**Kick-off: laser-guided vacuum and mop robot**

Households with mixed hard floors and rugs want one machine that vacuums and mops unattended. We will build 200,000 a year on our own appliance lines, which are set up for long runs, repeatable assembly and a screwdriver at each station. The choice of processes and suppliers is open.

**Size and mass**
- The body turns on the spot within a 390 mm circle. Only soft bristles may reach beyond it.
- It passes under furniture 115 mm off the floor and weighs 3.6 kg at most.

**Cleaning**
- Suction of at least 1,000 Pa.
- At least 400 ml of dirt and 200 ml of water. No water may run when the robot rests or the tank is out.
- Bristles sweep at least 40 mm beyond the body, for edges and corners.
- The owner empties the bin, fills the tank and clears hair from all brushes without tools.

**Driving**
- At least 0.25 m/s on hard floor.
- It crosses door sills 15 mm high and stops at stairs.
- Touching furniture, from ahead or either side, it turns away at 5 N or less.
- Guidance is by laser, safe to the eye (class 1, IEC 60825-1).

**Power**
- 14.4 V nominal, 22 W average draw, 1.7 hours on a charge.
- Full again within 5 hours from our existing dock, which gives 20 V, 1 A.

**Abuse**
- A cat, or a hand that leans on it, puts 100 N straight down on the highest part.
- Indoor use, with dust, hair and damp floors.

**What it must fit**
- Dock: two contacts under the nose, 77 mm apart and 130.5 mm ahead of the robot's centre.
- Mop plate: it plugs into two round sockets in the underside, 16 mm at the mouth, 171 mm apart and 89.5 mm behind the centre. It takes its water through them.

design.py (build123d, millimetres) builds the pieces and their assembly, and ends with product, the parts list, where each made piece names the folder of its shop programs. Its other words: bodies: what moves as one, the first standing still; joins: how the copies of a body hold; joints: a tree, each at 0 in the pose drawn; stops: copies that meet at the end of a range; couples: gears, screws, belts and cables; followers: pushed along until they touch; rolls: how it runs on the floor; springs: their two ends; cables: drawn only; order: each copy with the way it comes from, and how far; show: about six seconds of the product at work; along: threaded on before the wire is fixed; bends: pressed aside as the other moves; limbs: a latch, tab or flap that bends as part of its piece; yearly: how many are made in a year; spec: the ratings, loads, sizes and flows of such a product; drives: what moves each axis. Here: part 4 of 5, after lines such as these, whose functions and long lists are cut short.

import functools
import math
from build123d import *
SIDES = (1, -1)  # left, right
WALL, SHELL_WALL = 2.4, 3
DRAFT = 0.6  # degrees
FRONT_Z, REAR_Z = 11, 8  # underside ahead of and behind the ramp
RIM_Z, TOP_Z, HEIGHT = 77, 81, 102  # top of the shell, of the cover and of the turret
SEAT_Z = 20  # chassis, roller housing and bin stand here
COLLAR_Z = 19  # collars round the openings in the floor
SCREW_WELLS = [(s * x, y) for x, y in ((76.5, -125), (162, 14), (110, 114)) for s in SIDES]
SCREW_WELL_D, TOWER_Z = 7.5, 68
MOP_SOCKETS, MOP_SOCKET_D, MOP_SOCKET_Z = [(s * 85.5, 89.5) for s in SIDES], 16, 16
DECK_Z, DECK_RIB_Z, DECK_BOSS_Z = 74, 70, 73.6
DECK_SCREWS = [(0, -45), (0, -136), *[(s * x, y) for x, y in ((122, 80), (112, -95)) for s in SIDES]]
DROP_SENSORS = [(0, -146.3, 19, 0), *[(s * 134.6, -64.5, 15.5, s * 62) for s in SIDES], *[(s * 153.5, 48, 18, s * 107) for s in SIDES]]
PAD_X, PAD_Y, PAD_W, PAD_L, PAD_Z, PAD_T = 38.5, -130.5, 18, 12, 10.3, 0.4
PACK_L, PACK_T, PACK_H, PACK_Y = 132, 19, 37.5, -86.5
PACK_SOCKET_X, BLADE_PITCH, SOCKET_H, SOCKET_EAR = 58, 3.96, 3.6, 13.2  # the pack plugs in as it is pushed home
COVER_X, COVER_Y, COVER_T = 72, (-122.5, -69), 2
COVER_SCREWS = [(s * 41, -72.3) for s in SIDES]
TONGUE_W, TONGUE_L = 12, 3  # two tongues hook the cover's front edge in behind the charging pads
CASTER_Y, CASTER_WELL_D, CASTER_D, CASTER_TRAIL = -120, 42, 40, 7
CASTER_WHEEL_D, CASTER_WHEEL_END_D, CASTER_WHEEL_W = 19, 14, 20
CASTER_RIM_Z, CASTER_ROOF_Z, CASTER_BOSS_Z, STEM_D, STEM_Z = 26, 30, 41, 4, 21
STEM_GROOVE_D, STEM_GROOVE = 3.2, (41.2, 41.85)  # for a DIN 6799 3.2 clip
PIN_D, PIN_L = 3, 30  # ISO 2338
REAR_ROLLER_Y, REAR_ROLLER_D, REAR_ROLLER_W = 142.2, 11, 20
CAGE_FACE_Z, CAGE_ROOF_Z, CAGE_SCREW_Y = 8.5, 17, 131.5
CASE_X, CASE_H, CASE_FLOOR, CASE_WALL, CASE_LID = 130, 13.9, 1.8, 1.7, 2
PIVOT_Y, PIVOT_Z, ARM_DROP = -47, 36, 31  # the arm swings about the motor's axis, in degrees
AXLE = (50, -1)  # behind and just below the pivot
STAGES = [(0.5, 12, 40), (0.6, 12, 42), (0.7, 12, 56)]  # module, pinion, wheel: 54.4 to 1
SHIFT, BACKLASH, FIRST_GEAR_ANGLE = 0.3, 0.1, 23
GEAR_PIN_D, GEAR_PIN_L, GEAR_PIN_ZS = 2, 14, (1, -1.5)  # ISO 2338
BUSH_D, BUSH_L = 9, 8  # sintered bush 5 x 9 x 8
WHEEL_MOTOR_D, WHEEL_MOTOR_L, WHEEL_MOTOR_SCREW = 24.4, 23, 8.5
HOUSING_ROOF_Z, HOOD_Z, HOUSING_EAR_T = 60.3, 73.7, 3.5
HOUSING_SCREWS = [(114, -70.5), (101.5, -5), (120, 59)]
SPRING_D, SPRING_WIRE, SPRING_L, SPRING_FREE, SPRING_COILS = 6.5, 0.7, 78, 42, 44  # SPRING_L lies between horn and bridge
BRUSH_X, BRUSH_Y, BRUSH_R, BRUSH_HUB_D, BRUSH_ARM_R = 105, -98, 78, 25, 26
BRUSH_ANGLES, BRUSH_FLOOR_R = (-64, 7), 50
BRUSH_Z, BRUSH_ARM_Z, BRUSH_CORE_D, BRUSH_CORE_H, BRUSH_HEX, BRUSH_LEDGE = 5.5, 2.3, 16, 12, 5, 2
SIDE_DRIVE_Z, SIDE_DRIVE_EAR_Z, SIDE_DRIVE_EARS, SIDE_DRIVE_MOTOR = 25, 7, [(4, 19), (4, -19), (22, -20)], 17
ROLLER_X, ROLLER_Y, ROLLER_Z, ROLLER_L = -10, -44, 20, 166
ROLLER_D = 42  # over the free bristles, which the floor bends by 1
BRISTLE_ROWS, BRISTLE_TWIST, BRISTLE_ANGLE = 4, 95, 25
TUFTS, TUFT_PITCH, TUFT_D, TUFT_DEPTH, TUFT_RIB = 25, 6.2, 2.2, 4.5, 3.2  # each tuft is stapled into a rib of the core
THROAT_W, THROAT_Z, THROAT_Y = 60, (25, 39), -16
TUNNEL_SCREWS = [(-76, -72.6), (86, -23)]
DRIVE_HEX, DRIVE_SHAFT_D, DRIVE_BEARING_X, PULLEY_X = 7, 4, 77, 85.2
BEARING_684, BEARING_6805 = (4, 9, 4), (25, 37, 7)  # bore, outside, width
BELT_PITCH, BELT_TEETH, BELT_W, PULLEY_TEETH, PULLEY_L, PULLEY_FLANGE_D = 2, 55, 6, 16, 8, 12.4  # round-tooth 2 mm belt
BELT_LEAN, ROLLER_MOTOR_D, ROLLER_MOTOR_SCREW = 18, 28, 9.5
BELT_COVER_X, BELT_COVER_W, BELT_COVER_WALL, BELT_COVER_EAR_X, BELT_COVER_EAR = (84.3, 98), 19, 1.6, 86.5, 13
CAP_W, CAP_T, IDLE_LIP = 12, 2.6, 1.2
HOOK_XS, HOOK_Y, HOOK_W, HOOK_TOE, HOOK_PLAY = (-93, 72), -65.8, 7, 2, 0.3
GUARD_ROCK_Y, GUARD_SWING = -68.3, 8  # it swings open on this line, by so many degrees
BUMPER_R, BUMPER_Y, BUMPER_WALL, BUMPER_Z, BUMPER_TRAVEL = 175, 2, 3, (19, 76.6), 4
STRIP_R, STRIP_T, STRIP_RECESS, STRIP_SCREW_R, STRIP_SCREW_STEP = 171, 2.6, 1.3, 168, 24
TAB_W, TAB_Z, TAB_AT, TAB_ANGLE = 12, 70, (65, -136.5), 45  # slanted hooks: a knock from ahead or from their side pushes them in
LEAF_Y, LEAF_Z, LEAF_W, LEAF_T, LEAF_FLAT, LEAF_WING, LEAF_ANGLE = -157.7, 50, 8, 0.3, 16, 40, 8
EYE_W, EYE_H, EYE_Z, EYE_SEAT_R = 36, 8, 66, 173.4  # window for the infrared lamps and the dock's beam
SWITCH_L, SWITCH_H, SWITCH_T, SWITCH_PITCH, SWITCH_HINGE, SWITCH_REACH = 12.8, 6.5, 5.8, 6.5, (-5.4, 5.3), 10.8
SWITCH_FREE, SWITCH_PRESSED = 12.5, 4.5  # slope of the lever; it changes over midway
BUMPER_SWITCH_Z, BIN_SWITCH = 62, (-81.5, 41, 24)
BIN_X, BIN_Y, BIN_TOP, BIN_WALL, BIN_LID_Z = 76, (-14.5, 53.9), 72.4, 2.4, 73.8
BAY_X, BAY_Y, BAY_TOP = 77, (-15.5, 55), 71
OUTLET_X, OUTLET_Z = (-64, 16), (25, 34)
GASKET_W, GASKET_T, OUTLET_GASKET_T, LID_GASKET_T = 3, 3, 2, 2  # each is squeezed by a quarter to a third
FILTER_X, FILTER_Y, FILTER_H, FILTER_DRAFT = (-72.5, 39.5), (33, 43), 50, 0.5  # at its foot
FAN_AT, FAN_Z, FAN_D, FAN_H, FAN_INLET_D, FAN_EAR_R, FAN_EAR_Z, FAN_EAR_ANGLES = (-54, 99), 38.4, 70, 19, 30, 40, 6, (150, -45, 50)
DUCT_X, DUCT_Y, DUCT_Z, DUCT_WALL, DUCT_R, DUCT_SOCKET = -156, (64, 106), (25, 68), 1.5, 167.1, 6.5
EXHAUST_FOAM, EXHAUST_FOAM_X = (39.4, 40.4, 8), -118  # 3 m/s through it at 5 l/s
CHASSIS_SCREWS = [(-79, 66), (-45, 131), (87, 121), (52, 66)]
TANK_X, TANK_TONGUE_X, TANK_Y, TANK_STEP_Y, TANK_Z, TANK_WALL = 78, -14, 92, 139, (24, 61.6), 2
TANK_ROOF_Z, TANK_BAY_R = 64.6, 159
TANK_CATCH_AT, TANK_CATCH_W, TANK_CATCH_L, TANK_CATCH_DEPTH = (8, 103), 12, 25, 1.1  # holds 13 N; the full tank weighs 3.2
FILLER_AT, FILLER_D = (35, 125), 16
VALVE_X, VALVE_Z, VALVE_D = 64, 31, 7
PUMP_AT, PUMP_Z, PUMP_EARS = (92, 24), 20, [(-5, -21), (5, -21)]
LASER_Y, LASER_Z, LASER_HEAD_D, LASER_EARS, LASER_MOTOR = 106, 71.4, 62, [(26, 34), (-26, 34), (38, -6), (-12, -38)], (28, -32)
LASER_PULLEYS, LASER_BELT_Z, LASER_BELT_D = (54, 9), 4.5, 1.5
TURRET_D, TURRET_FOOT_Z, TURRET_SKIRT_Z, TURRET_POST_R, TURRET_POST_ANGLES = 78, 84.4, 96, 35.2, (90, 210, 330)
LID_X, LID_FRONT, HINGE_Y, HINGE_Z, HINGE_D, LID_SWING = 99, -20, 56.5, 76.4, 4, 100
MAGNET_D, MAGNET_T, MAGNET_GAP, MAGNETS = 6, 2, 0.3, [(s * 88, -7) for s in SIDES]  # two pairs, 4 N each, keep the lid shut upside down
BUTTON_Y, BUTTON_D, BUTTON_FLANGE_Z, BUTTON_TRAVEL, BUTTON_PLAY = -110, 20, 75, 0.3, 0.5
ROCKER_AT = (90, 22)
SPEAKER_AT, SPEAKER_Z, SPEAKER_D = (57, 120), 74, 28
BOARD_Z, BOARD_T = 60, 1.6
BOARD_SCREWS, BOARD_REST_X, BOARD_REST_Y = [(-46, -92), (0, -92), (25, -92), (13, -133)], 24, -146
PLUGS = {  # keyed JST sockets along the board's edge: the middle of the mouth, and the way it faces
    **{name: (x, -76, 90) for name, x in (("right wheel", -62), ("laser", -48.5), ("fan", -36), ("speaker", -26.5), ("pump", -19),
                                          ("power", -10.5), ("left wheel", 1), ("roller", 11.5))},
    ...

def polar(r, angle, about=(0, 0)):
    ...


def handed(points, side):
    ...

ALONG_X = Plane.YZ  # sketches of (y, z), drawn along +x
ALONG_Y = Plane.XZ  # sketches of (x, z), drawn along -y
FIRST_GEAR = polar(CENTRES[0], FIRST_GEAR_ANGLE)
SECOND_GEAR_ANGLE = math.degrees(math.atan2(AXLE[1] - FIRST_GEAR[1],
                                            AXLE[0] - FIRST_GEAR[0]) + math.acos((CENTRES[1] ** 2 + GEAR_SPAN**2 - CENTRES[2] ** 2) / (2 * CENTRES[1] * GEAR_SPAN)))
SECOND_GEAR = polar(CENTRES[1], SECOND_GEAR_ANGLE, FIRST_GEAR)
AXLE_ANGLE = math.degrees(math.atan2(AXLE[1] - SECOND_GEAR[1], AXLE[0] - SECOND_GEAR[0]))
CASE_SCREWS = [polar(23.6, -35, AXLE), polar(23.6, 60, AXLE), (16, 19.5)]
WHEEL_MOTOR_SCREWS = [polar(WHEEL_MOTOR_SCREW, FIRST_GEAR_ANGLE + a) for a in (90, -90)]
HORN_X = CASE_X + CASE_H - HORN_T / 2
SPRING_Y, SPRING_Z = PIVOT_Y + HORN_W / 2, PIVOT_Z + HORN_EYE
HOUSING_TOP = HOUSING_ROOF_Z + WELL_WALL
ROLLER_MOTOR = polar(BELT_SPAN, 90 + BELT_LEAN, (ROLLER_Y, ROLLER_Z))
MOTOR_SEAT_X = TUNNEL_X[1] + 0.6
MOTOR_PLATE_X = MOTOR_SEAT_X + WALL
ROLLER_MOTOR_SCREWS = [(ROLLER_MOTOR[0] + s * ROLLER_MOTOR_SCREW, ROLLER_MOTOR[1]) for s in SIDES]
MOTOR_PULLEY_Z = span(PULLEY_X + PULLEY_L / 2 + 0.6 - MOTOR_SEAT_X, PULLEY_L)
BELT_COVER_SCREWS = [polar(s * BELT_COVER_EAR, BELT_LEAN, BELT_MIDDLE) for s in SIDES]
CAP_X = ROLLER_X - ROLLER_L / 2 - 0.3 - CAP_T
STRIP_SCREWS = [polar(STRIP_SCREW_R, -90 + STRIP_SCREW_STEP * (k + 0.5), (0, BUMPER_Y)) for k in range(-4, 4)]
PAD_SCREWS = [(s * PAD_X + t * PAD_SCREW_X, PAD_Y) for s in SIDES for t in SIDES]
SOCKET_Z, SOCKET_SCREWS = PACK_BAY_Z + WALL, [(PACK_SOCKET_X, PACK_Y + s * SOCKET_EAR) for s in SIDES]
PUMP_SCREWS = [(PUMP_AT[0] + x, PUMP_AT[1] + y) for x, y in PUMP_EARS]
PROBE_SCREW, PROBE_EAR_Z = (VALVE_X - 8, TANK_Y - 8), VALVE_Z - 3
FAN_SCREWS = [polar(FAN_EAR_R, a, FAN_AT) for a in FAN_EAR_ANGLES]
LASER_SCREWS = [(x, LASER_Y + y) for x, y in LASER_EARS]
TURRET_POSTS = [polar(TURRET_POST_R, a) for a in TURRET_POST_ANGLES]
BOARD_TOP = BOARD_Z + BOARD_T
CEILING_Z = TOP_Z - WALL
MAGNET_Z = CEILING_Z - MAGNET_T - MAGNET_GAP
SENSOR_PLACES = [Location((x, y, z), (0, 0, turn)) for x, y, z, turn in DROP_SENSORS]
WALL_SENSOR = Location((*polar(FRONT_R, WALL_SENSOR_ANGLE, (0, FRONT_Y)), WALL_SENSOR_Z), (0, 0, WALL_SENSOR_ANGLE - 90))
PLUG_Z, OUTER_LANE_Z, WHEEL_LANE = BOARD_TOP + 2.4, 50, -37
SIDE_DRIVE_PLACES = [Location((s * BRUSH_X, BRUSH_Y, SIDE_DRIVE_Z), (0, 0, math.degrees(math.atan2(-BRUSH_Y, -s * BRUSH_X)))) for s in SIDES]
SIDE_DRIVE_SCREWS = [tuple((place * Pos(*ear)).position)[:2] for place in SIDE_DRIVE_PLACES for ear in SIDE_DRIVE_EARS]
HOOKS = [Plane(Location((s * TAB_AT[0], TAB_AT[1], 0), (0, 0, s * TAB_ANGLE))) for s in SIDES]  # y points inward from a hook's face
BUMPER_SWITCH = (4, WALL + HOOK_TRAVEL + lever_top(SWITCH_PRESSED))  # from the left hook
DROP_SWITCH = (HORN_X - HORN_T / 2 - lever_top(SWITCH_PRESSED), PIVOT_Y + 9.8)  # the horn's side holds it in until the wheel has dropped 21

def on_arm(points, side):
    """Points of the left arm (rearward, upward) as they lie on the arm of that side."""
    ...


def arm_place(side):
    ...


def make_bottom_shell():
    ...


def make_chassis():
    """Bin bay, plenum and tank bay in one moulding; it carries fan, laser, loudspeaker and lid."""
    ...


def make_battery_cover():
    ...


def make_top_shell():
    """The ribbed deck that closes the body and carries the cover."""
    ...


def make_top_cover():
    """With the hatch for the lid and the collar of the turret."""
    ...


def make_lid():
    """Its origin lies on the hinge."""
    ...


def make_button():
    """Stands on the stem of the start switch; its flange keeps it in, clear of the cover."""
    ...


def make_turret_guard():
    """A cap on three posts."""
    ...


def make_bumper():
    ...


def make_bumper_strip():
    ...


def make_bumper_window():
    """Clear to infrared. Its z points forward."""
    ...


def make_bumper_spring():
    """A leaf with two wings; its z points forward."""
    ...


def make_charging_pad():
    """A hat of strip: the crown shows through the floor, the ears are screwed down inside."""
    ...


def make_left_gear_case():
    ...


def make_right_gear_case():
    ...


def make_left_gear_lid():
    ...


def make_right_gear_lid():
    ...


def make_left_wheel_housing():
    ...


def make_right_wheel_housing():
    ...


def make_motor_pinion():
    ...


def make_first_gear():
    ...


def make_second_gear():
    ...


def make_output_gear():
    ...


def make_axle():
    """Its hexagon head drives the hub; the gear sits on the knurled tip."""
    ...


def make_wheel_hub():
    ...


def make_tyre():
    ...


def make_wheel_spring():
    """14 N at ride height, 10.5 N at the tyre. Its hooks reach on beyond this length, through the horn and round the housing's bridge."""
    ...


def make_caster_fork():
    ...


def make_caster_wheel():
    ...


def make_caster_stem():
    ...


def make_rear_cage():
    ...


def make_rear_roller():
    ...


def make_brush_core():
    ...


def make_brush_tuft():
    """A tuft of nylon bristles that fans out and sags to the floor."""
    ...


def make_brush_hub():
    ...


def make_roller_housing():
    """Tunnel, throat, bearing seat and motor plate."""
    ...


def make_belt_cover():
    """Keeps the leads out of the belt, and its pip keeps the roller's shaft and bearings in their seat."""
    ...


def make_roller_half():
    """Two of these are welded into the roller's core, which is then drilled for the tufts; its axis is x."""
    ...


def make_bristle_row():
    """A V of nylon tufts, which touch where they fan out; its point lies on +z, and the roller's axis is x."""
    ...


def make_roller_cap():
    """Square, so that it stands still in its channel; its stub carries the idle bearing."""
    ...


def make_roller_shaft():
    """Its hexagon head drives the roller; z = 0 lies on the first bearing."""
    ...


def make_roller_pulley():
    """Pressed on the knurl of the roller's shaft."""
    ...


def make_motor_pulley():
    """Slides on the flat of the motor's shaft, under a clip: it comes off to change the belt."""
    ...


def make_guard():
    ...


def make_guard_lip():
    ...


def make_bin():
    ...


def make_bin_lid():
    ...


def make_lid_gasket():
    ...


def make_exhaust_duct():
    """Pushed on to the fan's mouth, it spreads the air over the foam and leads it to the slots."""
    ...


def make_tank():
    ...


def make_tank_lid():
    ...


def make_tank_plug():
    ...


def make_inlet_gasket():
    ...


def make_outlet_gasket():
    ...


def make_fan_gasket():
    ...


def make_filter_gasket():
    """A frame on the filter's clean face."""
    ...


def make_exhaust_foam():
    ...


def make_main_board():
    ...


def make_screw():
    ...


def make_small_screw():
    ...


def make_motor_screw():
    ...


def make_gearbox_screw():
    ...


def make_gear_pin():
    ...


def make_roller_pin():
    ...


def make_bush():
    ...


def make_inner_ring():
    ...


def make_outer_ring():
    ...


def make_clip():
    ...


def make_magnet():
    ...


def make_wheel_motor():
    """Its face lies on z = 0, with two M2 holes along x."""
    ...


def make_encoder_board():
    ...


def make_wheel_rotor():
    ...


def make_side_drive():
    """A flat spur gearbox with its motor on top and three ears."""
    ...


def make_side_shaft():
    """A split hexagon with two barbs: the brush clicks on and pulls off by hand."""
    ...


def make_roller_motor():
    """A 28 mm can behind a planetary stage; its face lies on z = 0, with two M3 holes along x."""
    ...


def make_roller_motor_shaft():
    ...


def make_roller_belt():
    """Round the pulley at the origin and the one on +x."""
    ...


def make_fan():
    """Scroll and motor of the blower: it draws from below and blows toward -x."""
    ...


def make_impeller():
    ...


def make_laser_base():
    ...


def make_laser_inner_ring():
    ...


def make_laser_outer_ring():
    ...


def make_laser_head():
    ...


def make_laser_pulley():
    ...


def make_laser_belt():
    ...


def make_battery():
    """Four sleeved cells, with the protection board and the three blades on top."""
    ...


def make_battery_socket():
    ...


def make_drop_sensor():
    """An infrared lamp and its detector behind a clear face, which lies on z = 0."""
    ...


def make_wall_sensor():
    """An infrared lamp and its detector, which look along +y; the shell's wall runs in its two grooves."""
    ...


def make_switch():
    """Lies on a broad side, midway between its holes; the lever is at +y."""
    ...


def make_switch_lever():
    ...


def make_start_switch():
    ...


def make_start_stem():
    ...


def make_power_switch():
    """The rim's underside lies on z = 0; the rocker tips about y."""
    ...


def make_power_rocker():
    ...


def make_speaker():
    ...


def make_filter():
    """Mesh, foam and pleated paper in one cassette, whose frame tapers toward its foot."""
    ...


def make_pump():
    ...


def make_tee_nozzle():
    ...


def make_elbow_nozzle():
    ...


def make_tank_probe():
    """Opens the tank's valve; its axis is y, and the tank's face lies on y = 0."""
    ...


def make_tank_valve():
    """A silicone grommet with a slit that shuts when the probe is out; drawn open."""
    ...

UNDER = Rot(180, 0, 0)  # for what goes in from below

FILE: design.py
ARMS = [arm_place(s) for s in SIDES]
ROLLER_AXIS = Pos(0, ROLLER_Y, ROLLER_Z) * ALONG_X.location
MOTOR_AXIS = Pos(MOTOR_SEAT_X, *ROLLER_MOTOR) * ALONG_X.location
BRUSHES = [Pos(s * BRUSH_X, BRUSH_Y, BRUSH_Z) * Rot(0, 0, a) for s, a in zip(SIDES, BRUSH_ANGLES)]
CASTER = Pos(0, CASTER_Y, 0)
LASER = Pos(0, LASER_Y, LASER_Z)
FAN = Pos(*FAN_AT, FAN_Z)
FILTER_FACE = Pos(sum(FILTER_X) / 2, FILTER_Y[1], SEAT_Z + BIN_WALL) * Rot(-FILTER_DRAFT, 0, 0)
ROCKER = Pos(*ROCKER_AT, BAY_TOP) * Rot(0, 0, 90)
BAY_FACE_Y = BAY_Y[1] - (BAY_TOP - sum(OUTLET_Z) / 2) * math.tan(math.radians(DRAFT))
VALVE_Y = TANK_Y + (TANK_Z[1] - VALVE_Z) * math.tan(math.radians(DRAFT))


def meshed(angle, toward, own, other):
    """The angle of a gear's tooth, when its mate has one at that angle and the gear lies in that direction from it."""
    return toward + 180 - (angle - toward) * own / other + 180 / other


GEAR_ANGLES = [0]
for (_, pinion_teeth, wheel_teeth), toward in zip(STAGES, (FIRST_GEAR_ANGLE, SECOND_GEAR_ANGLE, AXLE_ANGLE)):
    GEAR_ANGLES.append(meshed(GEAR_ANGLES[-1], toward, pinion_teeth, wheel_teeth))


def in_arms(point=(0, 0), z=0.0, angle=0.0):
    return [arm * Pos(*on_arm([point], s)[0], z) * Rot(0, 0, s * angle) for arm, s in zip(ARMS, SIDES)]


def switch_place(x, y, z, turn=0, flipped=False):
    return Pos(x, y, z + SWITCH_T * flipped) * Rot(0, 0, turn) * Rot(0, 180 * flipped, 0)


SWITCHES = [*[hook.location * switch_place(s * BUMPER_SWITCH[0], BUMPER_SWITCH[1], BUMPER_SWITCH_Z, 180, s < 0) for s, hook in zip(SIDES, HOOKS)],
            *[switch_place(s * DROP_SWITCH[0], DROP_SWITCH[1], HOUSING_TOP, -90 * s, s < 0) for s in SIDES], switch_place(*BIN_SWITCH, -90)]
LEVERS = [place * Pos(*SWITCH_HINGE, 0) * Rot(0, 0, SWITCH_FREE if k < 2 else SWITCH_PRESSED) for k, place in enumerate(SWITCHES)]

if __name__ == "__main__":
    screw_, small = make_screw(), make_small_screw()
    pinion, first_gear, second_gear, output = make_motor_pinion(), make_first_gear(), make_second_gear(), make_output_gear()
    gear_pin, bush, axle = make_gear_pin(), make_bush(), make_axle()
    motor, encoder, rotor, motor_screw, gearbox_screw = make_wheel_motor(), make_encoder_board(), make_wheel_rotor(), make_motor_screw(), make_gearbox_screw()
    hub, tyre, spring, pin, sensor, contact = make_wheel_hub(), make_tyre(), make_wheel_spring(), make_roller_pin(), make_drop_sensor(), make_charging_pad()
    side_drive, side_shaft, core, brush_hub, tuft = make_side_drive(), make_side_shaft(), make_brush_core(), make_brush_hub(), make_brush_tuft()
    half, bristles, inner, outer = make_roller_half(), make_bristle_row(), make_inner_ring(), make_outer_ring()
    switch, lever, clip, magnet = make_switch(), make_switch_lever(), make_clip(), make_magnet()
    bearing_xs = (DRIVE_BEARING_X, DRIVE_BEARING_X + BEARING_684[2], ROLLER_X - ROLLER_L / 2 + IDLE_LIP)
    roller, belt_turn = Pos(ROLLER_X, ROLLER_Y, ROLLER_Z), Rot(0, 0, 90 + BELT_LEAN)
    assembly = Compound(children=[
        Location() * make_bottom_shell(),  # Bottom shell-1
        Location() * make_chassis(),  # Chassis-1
        Location() * make_top_shell(),  # Top shell-1
        *[Pos(x, y, DECK_BOSS_Z - 2) * UNDER * small for x, y in DECK_SCREWS],  # Deck screw
        Location() * make_top_cover(),  # Top cover-1
        Location() * make_battery_cover(),  # Battery cover-1
        Pos(0, HINGE_Y, HINGE_Z) * make_lid(),  # Lid-1
        *[Pos(x, y, z - MAGNET_T) * magnet for z in (CEILING_Z, MAGNET_Z) for x, y in MAGNETS],  # Magnet
        Pos(0, BUTTON_Y, 0) * make_button(),  # Button-1
        Pos(0, LASER_Y, 0) * make_turret_guard(),  # Turret guard-1
        *[Pos(x, y, TOWER_Z - WALL) * UNDER * screw_ for x, y in SCREW_WELLS],  # Shell screw
        *[Pos(x, y, SEAT_Z + WALL) * screw_ for x, y in CHASSIS_SCREWS],  # Chassis screw
        *[Pos(x, LASER_Y + y, TURRET_FOOT_Z - WALL) * UNDER * screw_ for x, y in TURRET_POSTS],  # Turret screw
        *[Pos(x, y, FRONT_Z) * UNDER * small for x, y in COVER_SCREWS],  # Cover screw
        Location() * make_bumper(),  # Bumper-1
        Location() * make_bumper_strip(),  # Bumper strip-1
        Pos(0, BUMPER_Y + 0.5 - BUMPER_R, EYE_Z) * ALONG_Y.location * make_bumper_window(),  # Bumper window-1
        *[Pos(x, y, BUMPER_Z[0] + STRIP_RECESS) * UNDER * small for x, y in STRIP_SCREWS],  # Strip screw
        Pos(0, LEAF_Y, LEAF_Z) * ALONG_Y.location * make_bumper_spring(),  # Bumper spring-1
        Pos(0, LEAF_Y - LEAF_T, LEAF_Z) * ALONG_Y.location * small,  # Spring screw-1
        ARMS[0] * make_left_gear_case(),  # Left gear case-1
        ARMS[1] * make_right_gear_case(),  # Right gear case-1
        ARMS[0] * make_left_gear_lid(),  # Left gear lid-1
        ARMS[1] * make_right_gear_lid(),  # Right gear lid-1
        Location() * make_left_wheel_housing(),  # Left wheel housing-1
        Location() * make_right_wheel_housing(),  # Right wheel housing-1
        *[place * motor for place in in_arms(angle=FIRST_GEAR_ANGLE + 90)],  # Wheel motor
        *[place * encoder for place in in_arms(angle=FIRST_GEAR_ANGLE + 90)],  # Encoder board
        *[place * rotor for place in in_arms()],  # Wheel rotor
        *[place * motor_screw for side in zip(*[in_arms(p, CASE_FLOOR) for p in WHEEL_MOTOR_SCREWS]) for place in side],  # Motor screw
        *[place * pinion for place in in_arms(angle=GEAR_ANGLES[0])],  # Motor pinion
        *[place * first_gear for place in in_arms(FIRST_GEAR, 0, GEAR_ANGLES[1])],  # First gear
        *[place * second_gear for place in in_arms(SECOND_GEAR, 0, GEAR_ANGLES[2])],  # Second gear
        *[place * output for place in in_arms(AXLE, 0, GEAR_ANGLES[3])],  # Output gear
        *[place * gear_pin for side in zip(*[in_arms(p, z) for p, z in zip((FIRST_GEAR, SECOND_GEAR), GEAR_PIN_ZS)]) for place in side],  # Gear pin
        *[place * bush for place in in_arms(AXLE, CASE_FLOOR - BUSH_L)],  # Bush
        *[place * axle for place in in_arms(AXLE)],  # Axle
        *[place * hub for place in in_arms(AXLE)],  # Wheel hub
        *[place * tyre for place in in_arms(AXLE)],  # Tyre
        *[place * small for side in zip(*[in_arms(p, CASE_H + CASE_LID) for p in CASE_SCREWS]) for place in side],  # Case screw
        *[Pos(x, y, PIVOT_Z + HOUSING_EAR_T) * screw_ for s in SIDES for x, y in handed(HOUSING_SCREWS, s)],  # Housing screw
        *[Pos(s * HORN_X, SPRING_Y, SPRING_Z) * Rot(-90, 0, 0) * spring for s in SIDES],  # Wheel spring
        CASTER * make_caster_fork(),  # Caster fork-1
        CASTER * make_caster_stem(),  # Caster stem-1
        CASTER * Pos(0, 0, STEM_GROOVE[0] + 0.02) * clip,  # Caster clip-1
        Pos(0, CASTER_Y + CASTER_TRAIL, CASTER_WHEEL_D / 2) * ALONG_X.location * make_caster_wheel(),  # Caster wheel-1
        Pos(-PIN_L / 2, CASTER_Y + CASTER_TRAIL, CASTER_WHEEL_D / 2) * ALONG_X.location * pin,  # Roller pin-1
        Location() * make_rear_cage(),  # Rear cage-1
        Pos(0, REAR_ROLLER_Y, REAR_ROLLER_D / 2) * ALONG_X.location * make_rear_roller(),  # Rear roller-1
        Pos(-PIN_L / 2, REAR_ROLLER_Y, REAR_ROLLER_D / 2) * ALONG_X.location * pin,  # Roller pin-2
        Pos(0, CAGE_SCREW_Y, CAGE_ROOF_Z + WALL) * screw_,  # Cage screw-1
        *[place * side_drive for place in SIDE_DRIVE_PLACES],  # Side drive
        *[place * Pos(0, 0, SIDE_DRIVE_Z - BRUSH_Z) * side_shaft for place in BRUSHES],  # Side shaft
        *[Pos(x, y, SIDE_DRIVE_Z + SIDE_DRIVE_EAR_Z + 2) * screw_ for x, y in SIDE_DRIVE_SCREWS],  # Side drive screw
        BRUSHES[0] * core,  # Left brush core-1
        BRUSHES[1] * core,  # Right brush core-1
        *[place * brush_hub for place in BRUSHES],  # Brush hub
        *[place * Rot(0, 0, 120 * k) * tuft for place in BRUSHES for k in range(3)],  # Brush tuft
        Location() * make_roller_housing(),  # Roller housing-1
        *[Pos(x, y, SEAT_Z + WALL) * screw_ for x, y in TUNNEL_SCREWS],  # Tunnel screw
        *[roller * Rot(a, 0, 0) * half for a in (0, 180)],  # Roller half
        *[roller * Rot(180 - BRISTLE_ANGLE + 360 * k / BRISTLE_ROWS, 0, 0) * bristles for k in range(BRISTLE_ROWS)],  # Bristle row
        Pos(CAP_X, 0, 0) * ROLLER_AXIS * make_roller_cap(),  # Roller cap-1
        *[Pos(x, 0, 0) * ROLLER_AXIS * inner for x in bearing_xs],  # Inner ring
        *[Pos(x, 0, 0) * ROLLER_AXIS * outer for x in bearing_xs],  # Outer ring
        Pos(DRIVE_BEARING_X, 0, 0) * ROLLER_AXIS * make_roller_shaft(),  # Roller shaft-1
        Pos(PULLEY_X, 0, 0) * ROLLER_AXIS * belt_turn * Rot(0, 0, 180 / PULLEY_TEETH) * make_roller_pulley(),  # Roller pulley-1
        Pos(MOTOR_PULLEY_Z[1], 0, 0) * MOTOR_AXIS * belt_turn * UNDER * make_motor_pulley(),  # Motor pulley-1
        Pos(MOTOR_PULLEY_Z[1] + 0.12, 0, 0) * MOTOR_AXIS * Rot(0, 0, -90) * clip,  # Pulley clip-1
        Pos(PULLEY_X + 1.3, 0, 0) * ROLLER_AXIS * belt_turn * make_roller_belt(),  # Roller belt-1
        MOTOR_AXIS * make_roller_motor(),  # Roller motor-1
        MOTOR_AXIS * belt_turn * make_roller_motor_shaft(),  # Roller motor shaft-1
        *[Pos(MOTOR_PLATE_X, y, z) * ALONG_X.location * gearbox_screw for y, z in ROLLER_MOTOR_SCREWS],  # Gearbox screw
        Location() * make_belt_cover(),  # Belt cover-1
        *[Pos(BELT_COVER_EAR_X + 2, y, z) * ALONG_X.location * small for y, z in BELT_COVER_SCREWS],  # Belt screw
        Location() * make_guard(),  # Guard-1
        Location() * make_guard_lip(),  # Guard lip-1
        Location() * make_bin(),  # Bin-1
        Location() * make_bin_lid(),  # Bin lid-1
        Pos(sum(FILTER_X) / 2, sum(FILTER_Y) / 2, SEAT_Z + BIN_WALL) * make_filter(),  # Filter-1
        FILTER_FACE * Pos(0, 0, FILTER_H / 2) * Rot(-90, 0, 0) * make_filter_gasket(),  # Filter gasket-1
        Pos(0, 0, BIN_LID_Z - LID_GASKET_T) * make_lid_gasket(),  # Lid gasket-1
        Pos(ROLLER_X, THROAT_Y, sum(THROAT_Z) / 2) * Rot(-90, 0, 0) * make_inlet_gasket(),  # Inlet gasket-1
        Pos(sum(OUTLET_X) / 2, BAY_FACE_Y, sum(OUTLET_Z) / 2) * Rot(90 - DRAFT, 0, 0) * make_outlet_gasket(),  # Outlet gasket-1
        Pos(*FAN_AT, OUTLET_Z[1] + WALL) * make_fan_gasket(),  # Fan gasket-1
        FAN * make_fan(),  # Fan-1
        FAN * make_impeller(),  # Impeller-1
        Location() * make_exhaust_duct(),  # Exhaust duct-1
        Pos(EXHAUST_FOAM_X - EXHAUST_FOAM[2], sum(DUCT_Y) / 2, sum(DUCT_Z) / 2) * ALONG_X.location * make_exhaust_foam(),  # Exhaust foam-1
        *[Pos(x, y, FAN_Z + FAN_EAR_Z + 2) * screw_ for x, y in FAN_SCREWS],  # Fan screw
        Location() * make_tank(),  # Tank-1
        Location() * make_tank_lid(),  # Tank lid-1
        Pos(*FILLER_AT, TANK_Z[1]) * make_tank_plug(),  # Tank plug-1
        Pos(VALVE_X, VALVE_Y, VALVE_Z) * make_tank_valve(),  # Tank valve-1
        Pos(VALVE_X, TANK_Y, VALVE_Z) * make_tank_probe(),  # Tank probe-1
        Pos(*PROBE_SCREW, PROBE_EAR_Z + 2) * screw_,  # Probe screw-1
        Pos(*PUMP_AT, PUMP_Z) * make_pump(),  # Pump-1
        *[Pos(x, y, PUMP_Z + 2) * screw_ for x, y in PUMP_SCREWS],  # Pump screw
        Pos(*MOP_SOCKETS[0], MOP_SOCKET_Z + WALL) * make_tee_nozzle(),  # Tee nozzle-1
        Pos(*MOP_SOCKETS[1], MOP_SOCKET_Z + WALL) * make_elbow_nozzle(),  # Elbow nozzle-1
        LASER * make_laser_base(),  # Laser base-1
        LASER * make_laser_head(),  # Laser head-1
        LASER * Pos(0, 0, 3) * make_laser_inner_ring(),  # Laser inner ring-1
        LASER * Pos(0, 0, 3) * make_laser_outer_ring(),  # Laser outer ring-1
        LASER * Pos(*LASER_MOTOR, 0) * make_laser_pulley(),  # Laser pulley-1
        LASER * Pos(0, 0, LASER_BELT_Z) * Rot(0, 0, math.degrees(math.atan2(*LASER_MOTOR[::-1]))) * make_laser_belt(),  # Laser belt-1
        *[Pos(x, y, LASER_Z + 2) * small for x, y in LASER_SCREWS],  # Laser screw
        Pos(0, PACK_Y, FRONT_Z + COVER_T) * make_battery(),  # Battery-1
        Pos(PACK_SOCKET_X, PACK_Y, SOCKET_Z) * make_battery_socket(),  # Battery socket-1
        *[Pos(x, y, SOCKET_Z + 2) * small for x, y in SOCKET_SCREWS],  # Socket screw
        Pos(0, 0, BOARD_Z) * make_main_board(),  # Main board-1
        *[Pos(x, y, BOARD_TOP) * small for x, y in BOARD_SCREWS],  # Board screw
        Pos(0, BUTTON_Y, BOARD_TOP) * make_start_switch(),  # Start switch-1
        Pos(0, BUTTON_Y, BOARD_TOP) * make_start_stem(),  # Start stem-1
        ROCKER * make_power_switch(),  # Power switch-1
        ROCKER * Pos(0, 0, 0.75) * Rot(0, 11, 0) * make_power_rocker(),  # Power rocker-1
        Pos(*SPEAKER_AT, SPEAKER_Z) * make_speaker(),  # Speaker-1
        *[place * sensor for place in SENSOR_PLACES],  # Drop sensor
        WALL_SENSOR * make_wall_sensor(),  # Wall sensor-1
        *[place * switch for place in SWITCHES],  # Switch
        *[place * lever for place in LEVERS],  # Switch lever
        *[Pos(s * PAD_X, PAD_Y, PAD_Z) * contact for s in SIDES],  # Charging pad
        *[Pos(x, y, COLLAR_Z + PAD_T) * small for x, y in PAD_SCREWS],  # Pad screw
    ])


# ---------------------------------------------------------------- the product


def copies(name, *numbers):
    """Copies by number; one number n stands for 1 to n."""
    return [f"{name}-{k}" for k in (range(1, numbers[0] + 1) if len(numbers) == 1 else numbers)]


def made(name, material, finish, **more):
    return {name: {"folder": name.lower().replace(" ", "_"), "material": material, "finish": finish, **more}}


def bought(what, material, finish, grams, **more):
    return {"bought": what, "material": material, "finish": finish, "grams": grams, **more}


def tapped(d, pitch, x, depth):
    return [{"male": False, "d": d, "pitch": pitch, "from": [s * x, 0, 0], "to": [s * x, 0, -depth]} for s in SIDES]


def put(names, way=(0, 0, 1), travel=90, **more):
    return {"put": [names] if isinstance(names, str) else names, "from": list(way), "travel": travel, **more}


def swung(name, y, angle, toe):
    """Hooked into the underside at its front edge, then swung up."""
    return {"put": [name], "turn": {"at": [0, y, FRONT_Z], "axis": [-1, 0, 0], "angle": angle},
            "path": [[0, *[round(v, 2) for v in polar(toe, -angle)]], [0, 0, -30]]}


def first(names):
    return {"put": [names] if isinstance(names, str) else names}


def hinge(name, on, at, axis, **more):
    return {"name": name, "type": "hinge", "on": on, "moves": name, "at": list(at), "axis": list(axis), **more}


def slide(name, at, axis, travel, **more):
    return {"name": name, "type": "slide", "on": "frame", "moves": name, "at": list(at), "axis": list(axis), "range": [0, travel], **more}


def lever_pivot(n):
    return (LEVERS[n - 1] * Pos(0, 0, SWITCH_T / 2)).position


X, Y, Z, BELOW = (1, 0, 0), (0, 1, 0), (0, 0, 1), (0, 0, -1)
HANDS = [(1, 1, "left", "Left"), (2, -1, "right", "Right")]  # copy, side, names
BLACK, GREY, POM = "#2b2b2c plastic", "#3a3a3c plastic", "acetal (POM)"
WHEEL_MOTOR = "brushed DC motor 24 x 23, 12 V, 5600 rpm, 14 mN m and 0.9 A at stall, with magnetic encoder and D shaft"
SIDE_DRIVE = "side brush gear motor, spur 50:1, 12 V 0.15 A, 150 rpm, 0.04 N m, with felt seal"
ROLLER_DRIVE = "planetary gear motor 28 mm, 6.7:1, 12 V 1 A, 1200 rpm, 0.05 N m, D shaft with clip groove"
BLOWER = "brushless fan motor with centrifugal impeller and scroll 70 x 26, 14.4 V 12 W, 15000 rpm, 1200 Pa, with driver and speed signal"
SCANNER = "360 degree laser distance sensor, class 1, 5 V 1.5 W, 300 rpm, with its motor, belt and bearing"
MICROSWITCH = "lever microswitch 12.8 x 6.5 x 5.8 with solder pins, 30 V 1 A"
TACT, ROCKER_SWITCH = "push-button switch 6 x 6, 7 high, 1.6 N, 12 V 50 mA", "snap-in on-off switch with rocker, 15 x 10.5, 30 V 6 A"

PIECES = {}
for name in ("Bottom shell", "Top shell", "Chassis", "Battery cover", "Bumper", "Left wheel housing", "Right wheel housing",
             "Wheel hub", "Roller housing", "Belt cover", "Exhaust duct"):
    PIECES |= made(name, "ABS", BLACK)
for name in ("Left gear case", "Right gear case", "Left gear lid", "Right gear lid"):
    PIECES |= made(name, "PA6-GF30", "black plastic")
for name in ("First gear", "Output gear", "Roller pulley", "Motor pulley", "Roller cap"):
    PIECES |= made(name, POM, "white plastic")
for name in ("Caster fork", "Caster wheel", "Rear roller"):
    PIECES |= made(name, POM, "black plastic")
for name in ("Bin", "Tank", "Tank lid"):
    PIECES |= made(name, "ABS", "clear")
for name in ("Inlet gasket", "Outlet gasket", "Fan gasket", "Filter gasket", "Lid gasket", "Exhaust foam"):
    PIECES |= made(name, "foam", "dark grey foam")
for name in ("Axle", "Caster stem", "Roller shaft"):
    PIECES |= made(name, "cold-heading steel C10C", "zinc steel")
for name in ("Shell", "Chassis", "Housing", "Cage", "Side drive", "Tunnel", "Fan", "Probe", "Pump", "Turret"):
    PIECES[f"{name} screw"] = {"bought": "TAPPING 2.9x9.5", "finish": "blackened steel" if name == "Shell" else "zinc steel"}
for name in ("Board", "Socket", "Deck", "Cover", "Strip", "Spring", "Case", "Laser", "Pad", "Belt"):
    PIECES[f"{name} screw"] = {"bought": "TAPPING 2.2x6.5", "finish": "blackened steel" if name in ("Cover", "Strip", "Case") else "zinc steel"}
PIECES |= {
    **made("Top cover", "ABS", "white plastic"), **made("Lid", "PC-ABS", "white plastic"), **made("Button", "PC", "light grey plastic"),
    **made("Turret guard", "PC-ABS", "white plastic"),
    **made("Bumper strip", "ABS", GREY), **made("Bumper window", "PC", "black plastic"),
    **made("Bumper spring", "stainless spring steel 301", "stainless steel", flexible=True),
    **made("Motor pinion", "brass C360", "brass"), **made("Second gear", "PA6", "white plastic"), **made("Tyre", "TPE", "#a2a2a2 rubber"),
    **made("Wheel spring", "spring steel", "zinc steel"),
    **made("Rear cage", "ABS", GREY), **made("Brush hub", "TPE", "#77798a plastic"), **made("Roller half", "ABS", "#f2b92b plastic"),
    **made("Guard", "PC", "#48484b plastic"),
    **made("Guard lip", "rubber EPDM", "black rubber"), **made("Bin lid", "ABS", "grey plastic"), **made("Tank plug", "silicone", "blue rubber"),
    **made("Charging pad", "brass C260", "nickel"), **made("Main board", "FR4", "green"),
    "Left brush core": {"folder": "brush_core", "material": POM, "finish": "#7d9a45 plastic"},
    "Right brush core": {"folder": "brush_core", "material": POM, "finish": "#8c3560 plastic"},
    "Motor screw": {"bought": "ISO7045 M2x4"}, "Gearbox screw": {"bought": "ISO7045 M3x6"},  # both set with thread lock
    "Caster clip": {"bought": "DIN6799 3.2"}, "Pulley clip": {"bought": "DIN6799 3.2"}, "Magnet": {"bought": "MAGNET 6x2"},
    "Gear pin": {"bought": "ISO2338 2x14"}, "Roller pin": {"bought": "ISO2338 3x30"}, "Inner ring": {"bought": "BEARING 684"},
    "Outer ring": {"bought": "BEARING 684"},
    "Bush": bought("sintered bronze bush 5 x 9 x 8", "sintered bronze", "bronze", 2.3),
    "Wheel motor": bought(WHEEL_MOTOR, "steel", "zinc steel", 40, threads=tapped(2, 0.4, WHEEL_MOTOR_SCREW, 3)),
    "Encoder board": bought(WHEEL_MOTOR, "FR4", "green", 2), "Wheel rotor": bought(WHEEL_MOTOR, "steel", "dark grey", 3),
    "Side drive": bought(SIDE_DRIVE, "steel and acetal", "zinc steel", 58), "Side shaft": bought(SIDE_DRIVE, "acetal", "#4a4c5c plastic", 2),
    "Brush tuft": bought("tuft of nylon bristles 0.2 x 61", "nylon", "#4c4c4c plastic", 0.4, flexible=True),
    "Bristle row": bought(f"{TUFTS} tufts of nylon bristles 0.12 x 32, folded round wire staples and trimmed to {ROLLER_D} across the roller", "nylon",
                          "#2e2e2e plastic", 2.5, flexible=True),
    "Roller motor": bought(ROLLER_DRIVE, "steel", "zinc steel", 118, threads=tapped(3, 0.5, ROLLER_MOTOR_SCREW, 5)),
    "Roller motor shaft": bought(ROLLER_DRIVE, "steel", "steel", 2.5),
    "Roller belt": bought("timing belt round-tooth 2 mm, 6 wide, endless, 110 long, 55 teeth", "rubber", "black rubber", 0.8, flexible=True),
    "Filter": bought("filter cassette 112 x 50 x 10: mesh, foam and pleated paper", "paper", "white", 18),
    "Fan": bought(BLOWER, "PBT-GF30", "black plastic", 115), "Impeller": bought(BLOWER, "PBT-GF30", "grey plastic", 20),
    "Tank valve": bought("self-closing slit valve for a 7 mm hole", "silicone", "blue rubber", 0.3),
    "Tank probe": bought("valve probe 4 mm with barb for 2 x 4 tube", "acetal", "white plastic", 0.6),
    "Pump": bought("micro diaphragm water pump 12 V 0.1 A, 1 to 4 ml/min pulsed", "acetal and steel", "white plastic", 28),
    "Tee nozzle": bought("drip nozzle 0.5 mm, tee, for 2 x 4 tube", "ABS", "black plastic", 0.3),
    "Elbow nozzle": bought("drip nozzle 0.5 mm, elbow, for 2 x 4 tube", "ABS", "black plastic", 0.3),
    "Laser base": bought(SCANNER, "PC-ABS", "black plastic", 75), "Laser head": bought(SCANNER, "PC-ABS", "black plastic", 80),
    "Laser inner ring": bought(SCANNER, "steel", "steel", 8), "Laser outer ring": bought(SCANNER, "steel", "steel", 14),
    "Laser pulley": bought(SCANNER, "brass", "brass", 2), "Laser belt": bought(SCANNER, "polyurethane", "black rubber", 0.4, flexible=True),
    "Battery": bought("lithium-ion battery pack 14.4 V 3000 mAh, four 18650 cells with protection board, thermistor and three blades",
                      "lithium-ion cells", "#2f6fc0 plastic", 200),
    "Battery socket": bought("blade socket for a battery pack, 3 poles, 3.96 pitch, 8 A", "PBT", "black plastic", 1.5),
    "Start switch": bought(TACT, "PA66", "black plastic", 0.2), "Start stem": bought(TACT, "PA66", "black plastic", 0.05),
    "Power switch": bought(ROCKER_SWITCH, "PA66", "black plastic", 1.4), "Power rocker": bought(ROCKER_SWITCH, "PA66", "red plastic", 0.5),
    "Speaker": bought("mylar voice speaker 28 mm, 8 ohm 0.5 W", "steel", "black", 5.5),
    "Drop sensor": bought("infrared drop sensor 30 x 7 with two clips, 3.3 V 20 mA", "PC", "#3c3c40 plastic", 2.5),
    "Wall sensor": bought("infrared wall sensor 19 x 7, 3.3 V 20 mA", "PC", "#3c3c40 plastic", 1.5),
    "Switch": bought(MICROSWITCH, "PBT", "black plastic", 0.5), "Switch lever": bought(MICROSWITCH, "stainless steel 301", "stainless steel", 0.1),
}

BODIES = {
    "frame": [],
    "caster": ["Caster fork-1", "Caster stem-1", "Caster clip-1", "Roller pin-1"], "caster wheel": ["Caster wheel-1"],
    "rear roller": ["Rear roller-1"],
    "roller": [*copies("Roller half", 2), *copies("Bristle row", BRISTLE_ROWS), "Outer ring-3", "Roller shaft-1", "Roller pulley-1",
               *copies("Inner ring", 2)],
    "roller motor": ["Roller motor shaft-1", "Motor pulley-1", "Pulley clip-1"], "fan": ["Impeller-1"],
    "laser": ["Laser head-1", "Laser outer ring-1"], "laser motor": ["Laser pulley-1"],
    "bumper": ["Bumper-1", "Bumper strip-1", "Bumper window-1", *copies("Strip screw", len(STRIP_SCREWS))],
    "lid": ["Lid-1", *copies("Magnet", 2)], "button": ["Button-1", "Start stem-1"], "rocker": ["Power rocker-1"], "bin switch": ["Switch lever-5"],
    "bin": ["Bin-1", "Bin lid-1", "Filter-1", "Filter gasket-1", "Lid gasket-1"],
    "tank": ["Tank-1", "Tank lid-1", "Tank plug-1", "Tank valve-1"],
}
JOINS = [
    ["Bumper window-1", "Bumper-1", "glue"], ["Caster stem-1", "Caster fork-1", "press"], ["Roller pin-1", "Caster fork-1", "snap"],
    ["Roller pin-2", "Rear cage-1", "snap"], ["Caster clip-1", "Caster stem-1", "snap"],
    ["Roller half-1", "Roller half-2", "weld"], ["Inner ring-3", "Roller cap-1", "press"],
    *[[f"Bristle row-{k + 1}", f"Roller half-{2 if k in (0, 3) else 1}", "press"] for k in range(BRISTLE_ROWS)],
    *[[outer_ring, "Roller housing-1", "press"] for outer_ring in copies("Outer ring", 2)],
    *[[inner_ring, "Roller shaft-1", "press"] for inner_ring in copies("Inner ring", 2)],
    ["Roller pulley-1", "Roller shaft-1", "press"], ["Pulley clip-1", "Roller motor shaft-1", "snap"], ["Guard-1", "Bottom shell-1", "snap"],
    ["Guard lip-1", "Guard-1", "glue"],
    ["Bin lid-1", "Bin-1", "snap"], ["Inlet gasket-1", "Roller housing-1", "glue"], ["Outlet gasket-1", "Chassis-1", "glue"],
    ["Fan gasket-1", "Chassis-1", "glue"], ["Exhaust duct-1", "Fan-1", "press"], ["Exhaust foam-1", "Exhaust duct-1", "press"],
    ["Tank lid-1", "Tank-1", "weld"], ["Tank plug-1", "Tank lid-1", "press"], ["Tank valve-1", "Tank-1", "press"],
    ["Tee nozzle-1", "Bottom shell-1", "glue"], ["Elbow nozzle-1", "Bottom shell-1", "glue"],
    ["Start switch-1", "Main board-1", "solder"], ["Button-1", "Start stem-1", "press"], ["Power switch-1", "Chassis-1", "snap"],
    ["Speaker-1", "Chassis-1", "glue"],
    *[[drop_sensor, "Bottom shell-1", "snap"] for drop_sensor in copies("Drop sensor", len(DROP_SENSORS))],
    *[[switch_, "Bottom shell-1", "press"] for switch_ in copies("Switch", 1, 2, 5)],
    ["Filter gasket-1", "Filter-1", "glue"], ["Lid gasket-1", "Bin lid-1", "glue"],
    *[[f"Magnet-{k + 1}", "Lid-1" if k < 2 else "Chassis-1", "glue"] for k in range(4)],
]
JOINTS = [
    hinge("caster", "frame", (0, CASTER_Y, CASTER_ROOF_Z), Z), hinge("caster wheel", "caster", (0, CASTER_Y + CASTER_TRAIL, CASTER_WHEEL_D / 2), X),
    hinge("rear roller", "frame", (0, REAR_ROLLER_Y, REAR_ROLLER_D / 2), X),
    hinge("roller", "frame", (DRIVE_BEARING_X, ROLLER_Y, ROLLER_Z), X), hinge("roller motor", "frame", (MOTOR_SEAT_X, *ROLLER_MOTOR), X),
    hinge("fan", "frame", (*FAN_AT, FAN_Z + FAN_H), BELOW), hinge("laser", "frame", (0, LASER_Y, LASER_Z + 6), Z),
    hinge("laser motor", "frame", (LASER_MOTOR[0], LASER_Y + LASER_MOTOR[1], LASER_Z), Z),
    slide("bumper", (0, TAB_AT[1], TAB_Z), Y, BUMPER_TRAVEL),  # struck from one side it also moves across, and works that side's switch alone
    hinge("lid", "frame", (0, HINGE_Y, HINGE_Z), (-1, 0, 0), range=[0, LID_SWING], holds_by="hand"),  # shut, magnets hold it; open, it leans on its stop
    slide("button", (0, BUTTON_Y, TOP_Z), BELOW, BUTTON_TRAVEL, holds_by=["Start stem-1", "Start switch-1"]),
    hinge("rocker", "frame", (*ROCKER_AT, BAY_TOP + 0.75), X, range=[0, 22], holds_by=["Power rocker-1", "Power switch-1"]),
    slide("bin", (0, sum(BIN_Y) / 2, SEAT_Z), Z, 65, comes_out=True, holds_by="hand", after={"lid": LID_SWING}),  # its gaskets grip it lightly too
    hinge("bin switch", "frame", lever_pivot(5), BELOW, range=[SWITCH_PRESSED - SWITCH_FREE, 0]),
    slide("tank", (0, TANK_STEP_Y, TANK_Z[0]), Y, 85, comes_out=True, holds_by=["Chassis-1", "Tank lid-1"]),
]
STOPS = [
    {"joint": "bumper", "at": 0, "between": ["Bumper-1", "Bottom shell-1"]},
    {"joint": "bumper", "at": BUMPER_TRAVEL, "between": ["Bumper strip-1", "Bottom shell-1"]},
    {"joint": "lid", "at": 0, "between": ["Lid-1", "Chassis-1"]}, {"joint": "lid", "at": LID_SWING, "between": ["Lid-1", "Top cover-1"]},
    *[{"joint": "button", "at": at, "between": ["Start stem-1", "Start switch-1"]} for at in (0, BUTTON_TRAVEL)],
    {"joint": "bin", "at": 0, "between": ["Bin-1", "Bottom shell-1"]},
]
COUPLES = [
    {"follows": "roller motor", "drive": "roller", "between": ["Motor pulley-1", "Roller pulley-1"], "belt": "Roller belt-1"},
    {"follows": "laser motor", "drive": "laser", "between": ["Laser pulley-1", "Laser head-1"], "belt": "Laser belt-1"},
]
DRIVES = [
    {"joint": "roller", "by": ["Roller motor-1", "Roller motor shaft-1"], "rated": 0.05, "peak": 0.12, "speed": 7200},
    {"joint": "fan", "by": ["Fan-1", "Impeller-1"], "rated": 0.006, "peak": 0.012, "speed": 90000},
    {"joint": "laser", "by": ["Laser base-1", "Laser pulley-1"], "rated": 0.003, "peak": 0.015, "speed": 1800},
]
CATCH_ROOT = (TANK_CATCH_AT[0], TANK_CATCH_AT[1] + TANK_CATCH_L, TANK_ROOF_Z + WALL / 2)
LIMBS = [{"name": "tank catch", "of": "Chassis-1", "at": list(CATCH_ROOT), "axis": [-1, 0, 0], "range": [0, 3],
          "box": [[CATCH_ROOT[0] - TANK_CATCH_W / 2 - 0.7, TANK_CATCH_AT[1] - 3.7, TANK_Z[1]],
                  [CATCH_ROOT[0] + TANK_CATCH_W / 2 + 0.7, CATCH_ROOT[1], TANK_ROOF_Z + 3]]}]
FOLLOWERS = [{"joint": "bin switch", "between": ["Switch lever-5", "Bin-1"], "toward": -1},
             {"joint": "tank catch", "between": ["tank catch", "Tank lid-1"], "toward": -1}]
SPRINGS, WHEEL_STEPS, BRUSH_STEPS = [], [], []
for n, s, hand, Hand in HANDS:
    case, gear_cover, housing, brush_core = f"{Hand} gear case-1", f"{Hand} gear lid-1", f"{Hand} wheel housing-1", f"{Hand} brush core-1"
    pins, motor_screws, case_screws, tufts = [[f"{name}-{count * (n - 1) + k + 1}" for k in range(count)] for name,
        count in (("Gear pin", 2), ("Motor screw", 2), ("Case screw", 3), ("Brush tuft", 3))]
    arm, wheel, out, inboard = f"{hand} arm", f"{hand} wheel", (s, 0, 0), (-s, 0, 0)
    axis_at = lambda point: (s * (CASE_X + CASE_FLOOR), PIVOT_Y + point[0], PIVOT_Z + point[1])
    BODIES |= {
        arm: [case, gear_cover, f"Wheel motor-{n}", f"Encoder board-{n}", f"Bush-{n}", *pins, *motor_screws, *case_screws],
        wheel: [f"Wheel hub-{n}", f"Tyre-{n}", f"Axle-{n}", f"Output gear-{n}"],
        f"{hand} second gear": [f"Second gear-{n}"], f"{hand} first gear": [f"First gear-{n}"],
        f"{hand} rotor": [f"Wheel rotor-{n}", f"Motor pinion-{n}"],
        f"{hand} brush": [f"Side shaft-{n}", brush_core, f"Brush hub-{n}", *tufts], f"{hand} bumper switch": [f"Switch lever-{n}"],
        f"{hand} drop switch": [f"Switch lever-{n + 2}"],
    }
    JOINS += [
        [f"Bush-{n}", case, "press"], [f"Motor pinion-{n}", f"Wheel rotor-{n}", "glue"], [f"Output gear-{n}", f"Axle-{n}", "press"],
        [f"Axle-{n}", f"Wheel hub-{n}", "press"], [f"Tyre-{n}", f"Wheel hub-{n}", "overmould"], [f"Switch-{n + 2}", housing, "press"],
        [brush_core, f"Side shaft-{n}", "snap"], *[[f"Brush hub-{n}", insert, "overmould"] for insert in (brush_core, *tufts)],
    ]
    JOINTS += [
        hinge(arm, "frame", axis_at((0, 0)), (-1, 0, 0), range=[0, ARM_DROP], lifted=True), hinge(wheel, arm, axis_at(AXLE), X),
        hinge(f"{hand} second gear", arm, axis_at(SECOND_GEAR), X), hinge(f"{hand} first gear", arm, axis_at(FIRST_GEAR), X),
        hinge(f"{hand} rotor", arm, axis_at((0, 0)), X),
        hinge(f"{hand} brush", "frame", (s * BRUSH_X, BRUSH_Y, SIDE_DRIVE_Z), (0, 0, -s)),
        hinge(f"{hand} bumper switch", "frame", lever_pivot(n), (0, 0, -s), range=[0, SWITCH_FREE - 2]),
        hinge(f"{hand} drop switch", "frame", lever_pivot(n + 2), (0, 0, -s), range=[SWITCH_PRESSED - SWITCH_FREE, 0]),
    ]
    STOPS += [{"joint": arm, "at": at, "between": [case, housing]} for at in (0, ARM_DROP)]
    train = [(wheel, f"Output gear-{n}"), (f"{hand} second gear", f"Second gear-{n}"), (f"{hand} first gear", f"First gear-{n}"),
             (f"{hand} rotor", f"Motor pinion-{n}")]
    COUPLES += [{"follows": b[0], "drive": a[0], "ratio": -z2 / z1, "between": [b[1], a[1]]} for a, b,
                (_, z1, z2) in zip(train, train[1:], STAGES[::-1])]
    DRIVES += [
        {"joint": wheel, "by": [f"Wheel motor-{n}", f"Wheel rotor-{n}"], "rated": 0.14, "peak": 0.55, "speed": 510, "brake": False},  # 14 mN m x 54.4 x 0.73 at stall
        {"joint": f"{hand} brush", "by": [f"Side drive-{n}", f"Side shaft-{n}"], "rated": 0.04, "peak": 0.12, "speed": 900},
    ]
    FOLLOWERS += [{"joint": f"{hand} bumper switch", "between": [f"Switch lever-{n}", "Bumper-1"], "toward": -1},
                  {"joint": f"{hand} drop switch", "between": [f"Switch lever-{n + 2}", case], "toward": -1}]
    SPRINGS += [{"copy": f"Wheel spring-{n}", "from": [arm, [s * HORN_X, SPRING_Y, SPRING_Z]],
                 "to": ["frame", [s * HORN_X, SPRING_Y + SPRING_L, SPRING_Z]]}]
    WHEEL_STEPS += [
        {"group": f"{hand} motor", "steps": [first([f"Wheel motor-{n}", f"Encoder board-{n}", f"Wheel rotor-{n}"])]},
        {"group": wheel, "steps": [first(f"Wheel hub-{n}"), put(f"Tyre-{n}", inboard, 30), put(f"Axle-{n}", inboard, 40)]},  # the tyre is moulded on
        {"group": arm, "steps": [
            first(case), put(f"Bush-{n}", out, 30), put(pins, out, 20), put(f"@{hand} motor", inboard, 45), put(motor_screws, out, 25),
            put(f"Motor pinion-{n}", out, 15), put(f"@{wheel}", inboard, 45),
            put(f"Output gear-{n}", out, 20), put(f"Second gear-{n}", out, 20), put(f"First gear-{n}", out, 20), put(gear_cover, out, 20),
            put(case_screws, out, 15)]},
        put(f"@{arm}"), put(housing), put([f"Housing screw-{3 * n - k}" for k in range(3)]), put([f"Switch-{n + 2}", f"Switch lever-{n + 2}"]),
        put(f"Wheel spring-{n}"),
    ]
    # Core and tufts lie in the mould, and the hub is shot round them
    BRUSH_STEPS += [{"group": f"{hand} brush", "steps": [first(brush_core), put(f"Brush hub-{n}", Z, 20),
        *[put(tuft_, (*polar(1, BRUSH_ANGLES[n - 1] + 120 * k), 0), 20) for k, tuft_ in enumerate(tufts)]]}, put(f"@{hand} brush", BELOW, 30)]

ORDER = [
    first("Bottom shell-1"),
    put(copies("Drop sensor", len(DROP_SENSORS))), put(copies("Charging pad", 2)), put(copies("Pad screw", 4)),
    put(["Tee nozzle-1", "Elbow nozzle-1"]),
    put("Battery socket-1"), put(copies("Socket screw", 2)),
    {"group": "caster", "steps": [first("Caster fork-1"), put("Caster stem-1", BELOW, 45),
                                  {"group": "caster wheel", "steps": [first("Caster wheel-1"), put("Roller pin-1", X, 35)]},
                                  put("@caster wheel", BELOW, 25)]},
    put("@caster", BELOW, 50), put("Caster clip-1", (-1, 0, 0), 10),
    {"group": "cage", "steps": [first("Rear cage-1"), {"group": "rear roller", "steps": [first("Rear roller-1"), put("Roller pin-2", X, 35)]},
                                put("@rear roller", BELOW, 20)]},
    put("@cage", BELOW, 25), put("Cage screw-1"),
    *[put([f"Side drive-{n}", f"Side shaft-{n}"]) for n in (1, 2)], put(copies("Side drive screw", 6)),
    *[put([f"Switch-{n}", f"Switch lever-{n}"]) for n in (1, 2, 5)], put("Wall sensor-1"),
    put("Bumper spring-1", (0, -1, 0), 20), put("Spring screw-1", (0, -1, 0), 20),
    *WHEEL_STEPS,
    {"group": "roller drive", "steps": [
        first("Roller housing-1"), *[put([f"Inner ring-{n}", f"Outer ring-{n}"], X, 20) for n in (1, 2)],
        {"put": ["Roller shaft-1"], "path": [[-25, 0, 0], [0, 0, -25]]},
        put(["Roller motor-1", "Roller motor shaft-1"], (-1, 0, 0), 25), put(copies("Gearbox screw", 2), X, 20), put("Roller pulley-1", X, 20),
        put("Roller belt-1", X, 20), put("Motor pulley-1", X, 20), put("Pulley clip-1", Z, 10), put("Belt cover-1", X, 20),
        put(copies("Belt screw", 2), X, 20), put("Inlet gasket-1", Y, 15)]},
    put("@roller drive"), put(copies("Tunnel screw", 2)),
    put("Pump-1"), put(copies("Pump screw", 2)), put("Tank probe-1"), put("Probe screw-1"),
    {"group": "chassis", "steps": [first("Chassis-1"), put("Outlet gasket-1", (0, -1, 0), 10), put("Fan gasket-1"), put("Speaker-1"),
                                   put(copies("Magnet", 3, 4)), put(["Power switch-1", "Power rocker-1"])]},
    put("@chassis"), put(copies("Chassis screw", len(CHASSIS_SCREWS))),
    {"group": "fan", "steps": [first(["Fan-1", "Impeller-1"]), put("Exhaust duct-1", (-1, 0, 0), 15), put("Exhaust foam-1", (-1, 0, 0), 45)]},
    put("@fan"), put(copies("Fan screw", 3)),
    put([f"Laser {part}-1" for part in ("base", "head", "inner ring", "outer ring", "pulley", "belt")]), put(copies("Laser screw", 4)),
    {"group": "board", "steps": [first("Main board-1"), put(["Start switch-1", "Start stem-1"], Z, 15), put("Button-1", Z, 20)]}, put("@board"),
    put(copies("Board screw", len(BOARD_SCREWS))),
    {"group": "bumper", "steps": [first("Bumper-1"), put("Bumper window-1", (0, -1, 0), 10)]}, put("@bumper"),
    {"group": "bin", "steps": [first("Bin-1"), {"group": "filter", "steps": [first("Filter-1"), put("Filter gasket-1", Y, 15)]}, put("@filter"),
                               {"group": "bin lid", "steps": [first("Bin lid-1"), put("Lid gasket-1", BELOW, 30)]}, put("@bin lid", Z, 30)]},
    put("@bin"), {"group": "lid", "steps": [first("Lid-1"), put(copies("Magnet", 2), BELOW, 10)]}, put("@lid"),
    {"group": "top", "steps": [first("Top cover-1"), put("Turret guard-1", Z, 25), put(copies("Turret screw", 3), BELOW, 25),
                               put("Top shell-1", BELOW, 30), put(copies("Deck screw", len(DECK_SCREWS)), BELOW, 25)]},
    put("@top"), put(copies("Shell screw", 6), BELOW),
    put("Bumper strip-1", BELOW, 30), put(copies("Strip screw", len(STRIP_SCREWS)), BELOW, 30),
    put("Battery-1", BELOW, 55), swung("Battery cover-1", COVER_Y[0], 12, TONGUE_L), put(copies("Cover screw", 2), BELOW, 20),
    {"group": "roller", "steps": [first("Roller half-2"), put(["Inner ring-3", "Outer ring-3"], Z, 20), put("Roller half-1", Z, 20),
                                  put("Roller cap-1", (-1, 0, 0), 15),
                                  *[{"put": [row], "in_place": "threaded"} for row in copies("Bristle row", BRISTLE_ROWS)]]},  # tuft by tuft, each into its hole
    {"put": ["@roller"], "turn": {"at": [ROLLER_X + ROLLER_L / 2 - 1.6, ROLLER_Y, ROLLER_Z], "axis": [0, -1, 0], "angle": 4},
     "path": [[-3.6, 0, -0.25], [0, 0, -45]]},
    {"group": "guard", "steps": [first("Guard-1"), put("Guard lip-1", BELOW, 15)]}, swung("@guard", GUARD_ROCK_Y, GUARD_SWING, HOOK_TOE - 0.2),
    *BRUSH_STEPS,
    {"group": "tank", "steps": [first("Tank-1"), put("Tank valve-1", (0, -1, 0), 10), put("Tank lid-1", Z, 15), put("Tank plug-1", Z, 15)]},
    put("@tank", Y, 90),
]

WIRE, HEAVY_WIRE, SENSOR_CABLE, MOTOR_CABLE, TUBE = 1, 1.5, 1.8, 1.4, 4  # diameters


def cable(d, colour, *corners, ends_on="frame", radius=3.9):
    """Straight runs from corner to corner, joined by bends of so many diameters."""
    points = [Vector(*p) for p in corners]
    ways = [(b - a).normalized() for a, b in zip(points, points[1:])]
    through = [(points[0], ways[0])]
    for corner, before, after in zip(points[1:], ways, ways[1:]):
        reach = radius * d * math.tan(math.radians(before.get_angle(after) / 2))
        through += [(corner - before * reach, before), (corner + after * reach, after)]
    through = [stop for k, stop in enumerate(through) if not k or (stop[0] - through[k - 1][0]).length > d]
    if ends_on != "frame":  # the last bend hangs free
        through = through[:-3]
    through = [["frame", [round(v, 2) for v in p], [round(v, 3) for v in way]] for p, way in through if (p - points[-1]).length > d]
    return {"d": d, "finish": f"{colour} plastic",
            "through": [*through, [ends_on, [round(v, 2) for v in points[-1]], [round(v, 3) for v in ways[-1]]]]}


def twin(d, colours, *corners, **more):
    points = [Vector(*p) for p in corners]
    ways = [(b - a).normalized() for a, b in zip(points, points[1:])]
    aside, offsets = ways[0].cross(Vector(0, 0, 1)).normalized() * d / 2, []
    for before, after in zip([ways[0], *ways], [*ways, ways[-1]]):
        offsets.append(aside - before * aside.dot(before + after) / before.dot(before + after))
        aside = offsets[-1] - after * offsets[-1].dot(after)
    return [cable(d, colour, *[p + offset * t for p, offset in zip(points, offsets)], **more) for t, colour in zip(SIDES, colours)]


def socket(name, out, aside=0.0):
    """Where a lead leaves that socket, and its first corner so far out."""
    x, y, facing = PLUGS[name]
    mouth = polar(aside, facing + 90, (x, y))
    return (*mouth, PLUG_Z), (*polar(out, facing, mouth), PLUG_Z)


def spot(place, *point):
    return tuple((place * Pos(*point)).position)


def at_height(point, z):
    return point[0], point[1], z


def from_rear(name, lane, z, aside=0.0):
    """Out of a socket on the rear edge, over the tunnel, to a lane across it."""
    mouth, out = socket(name, 14, aside)
    return [mouth, out, (mouth[0], lane - 12, z), (mouth[0], lane, z)] if abs(z - PLUG_Z) > 1 else [mouth, (mouth[0], lane, z)]
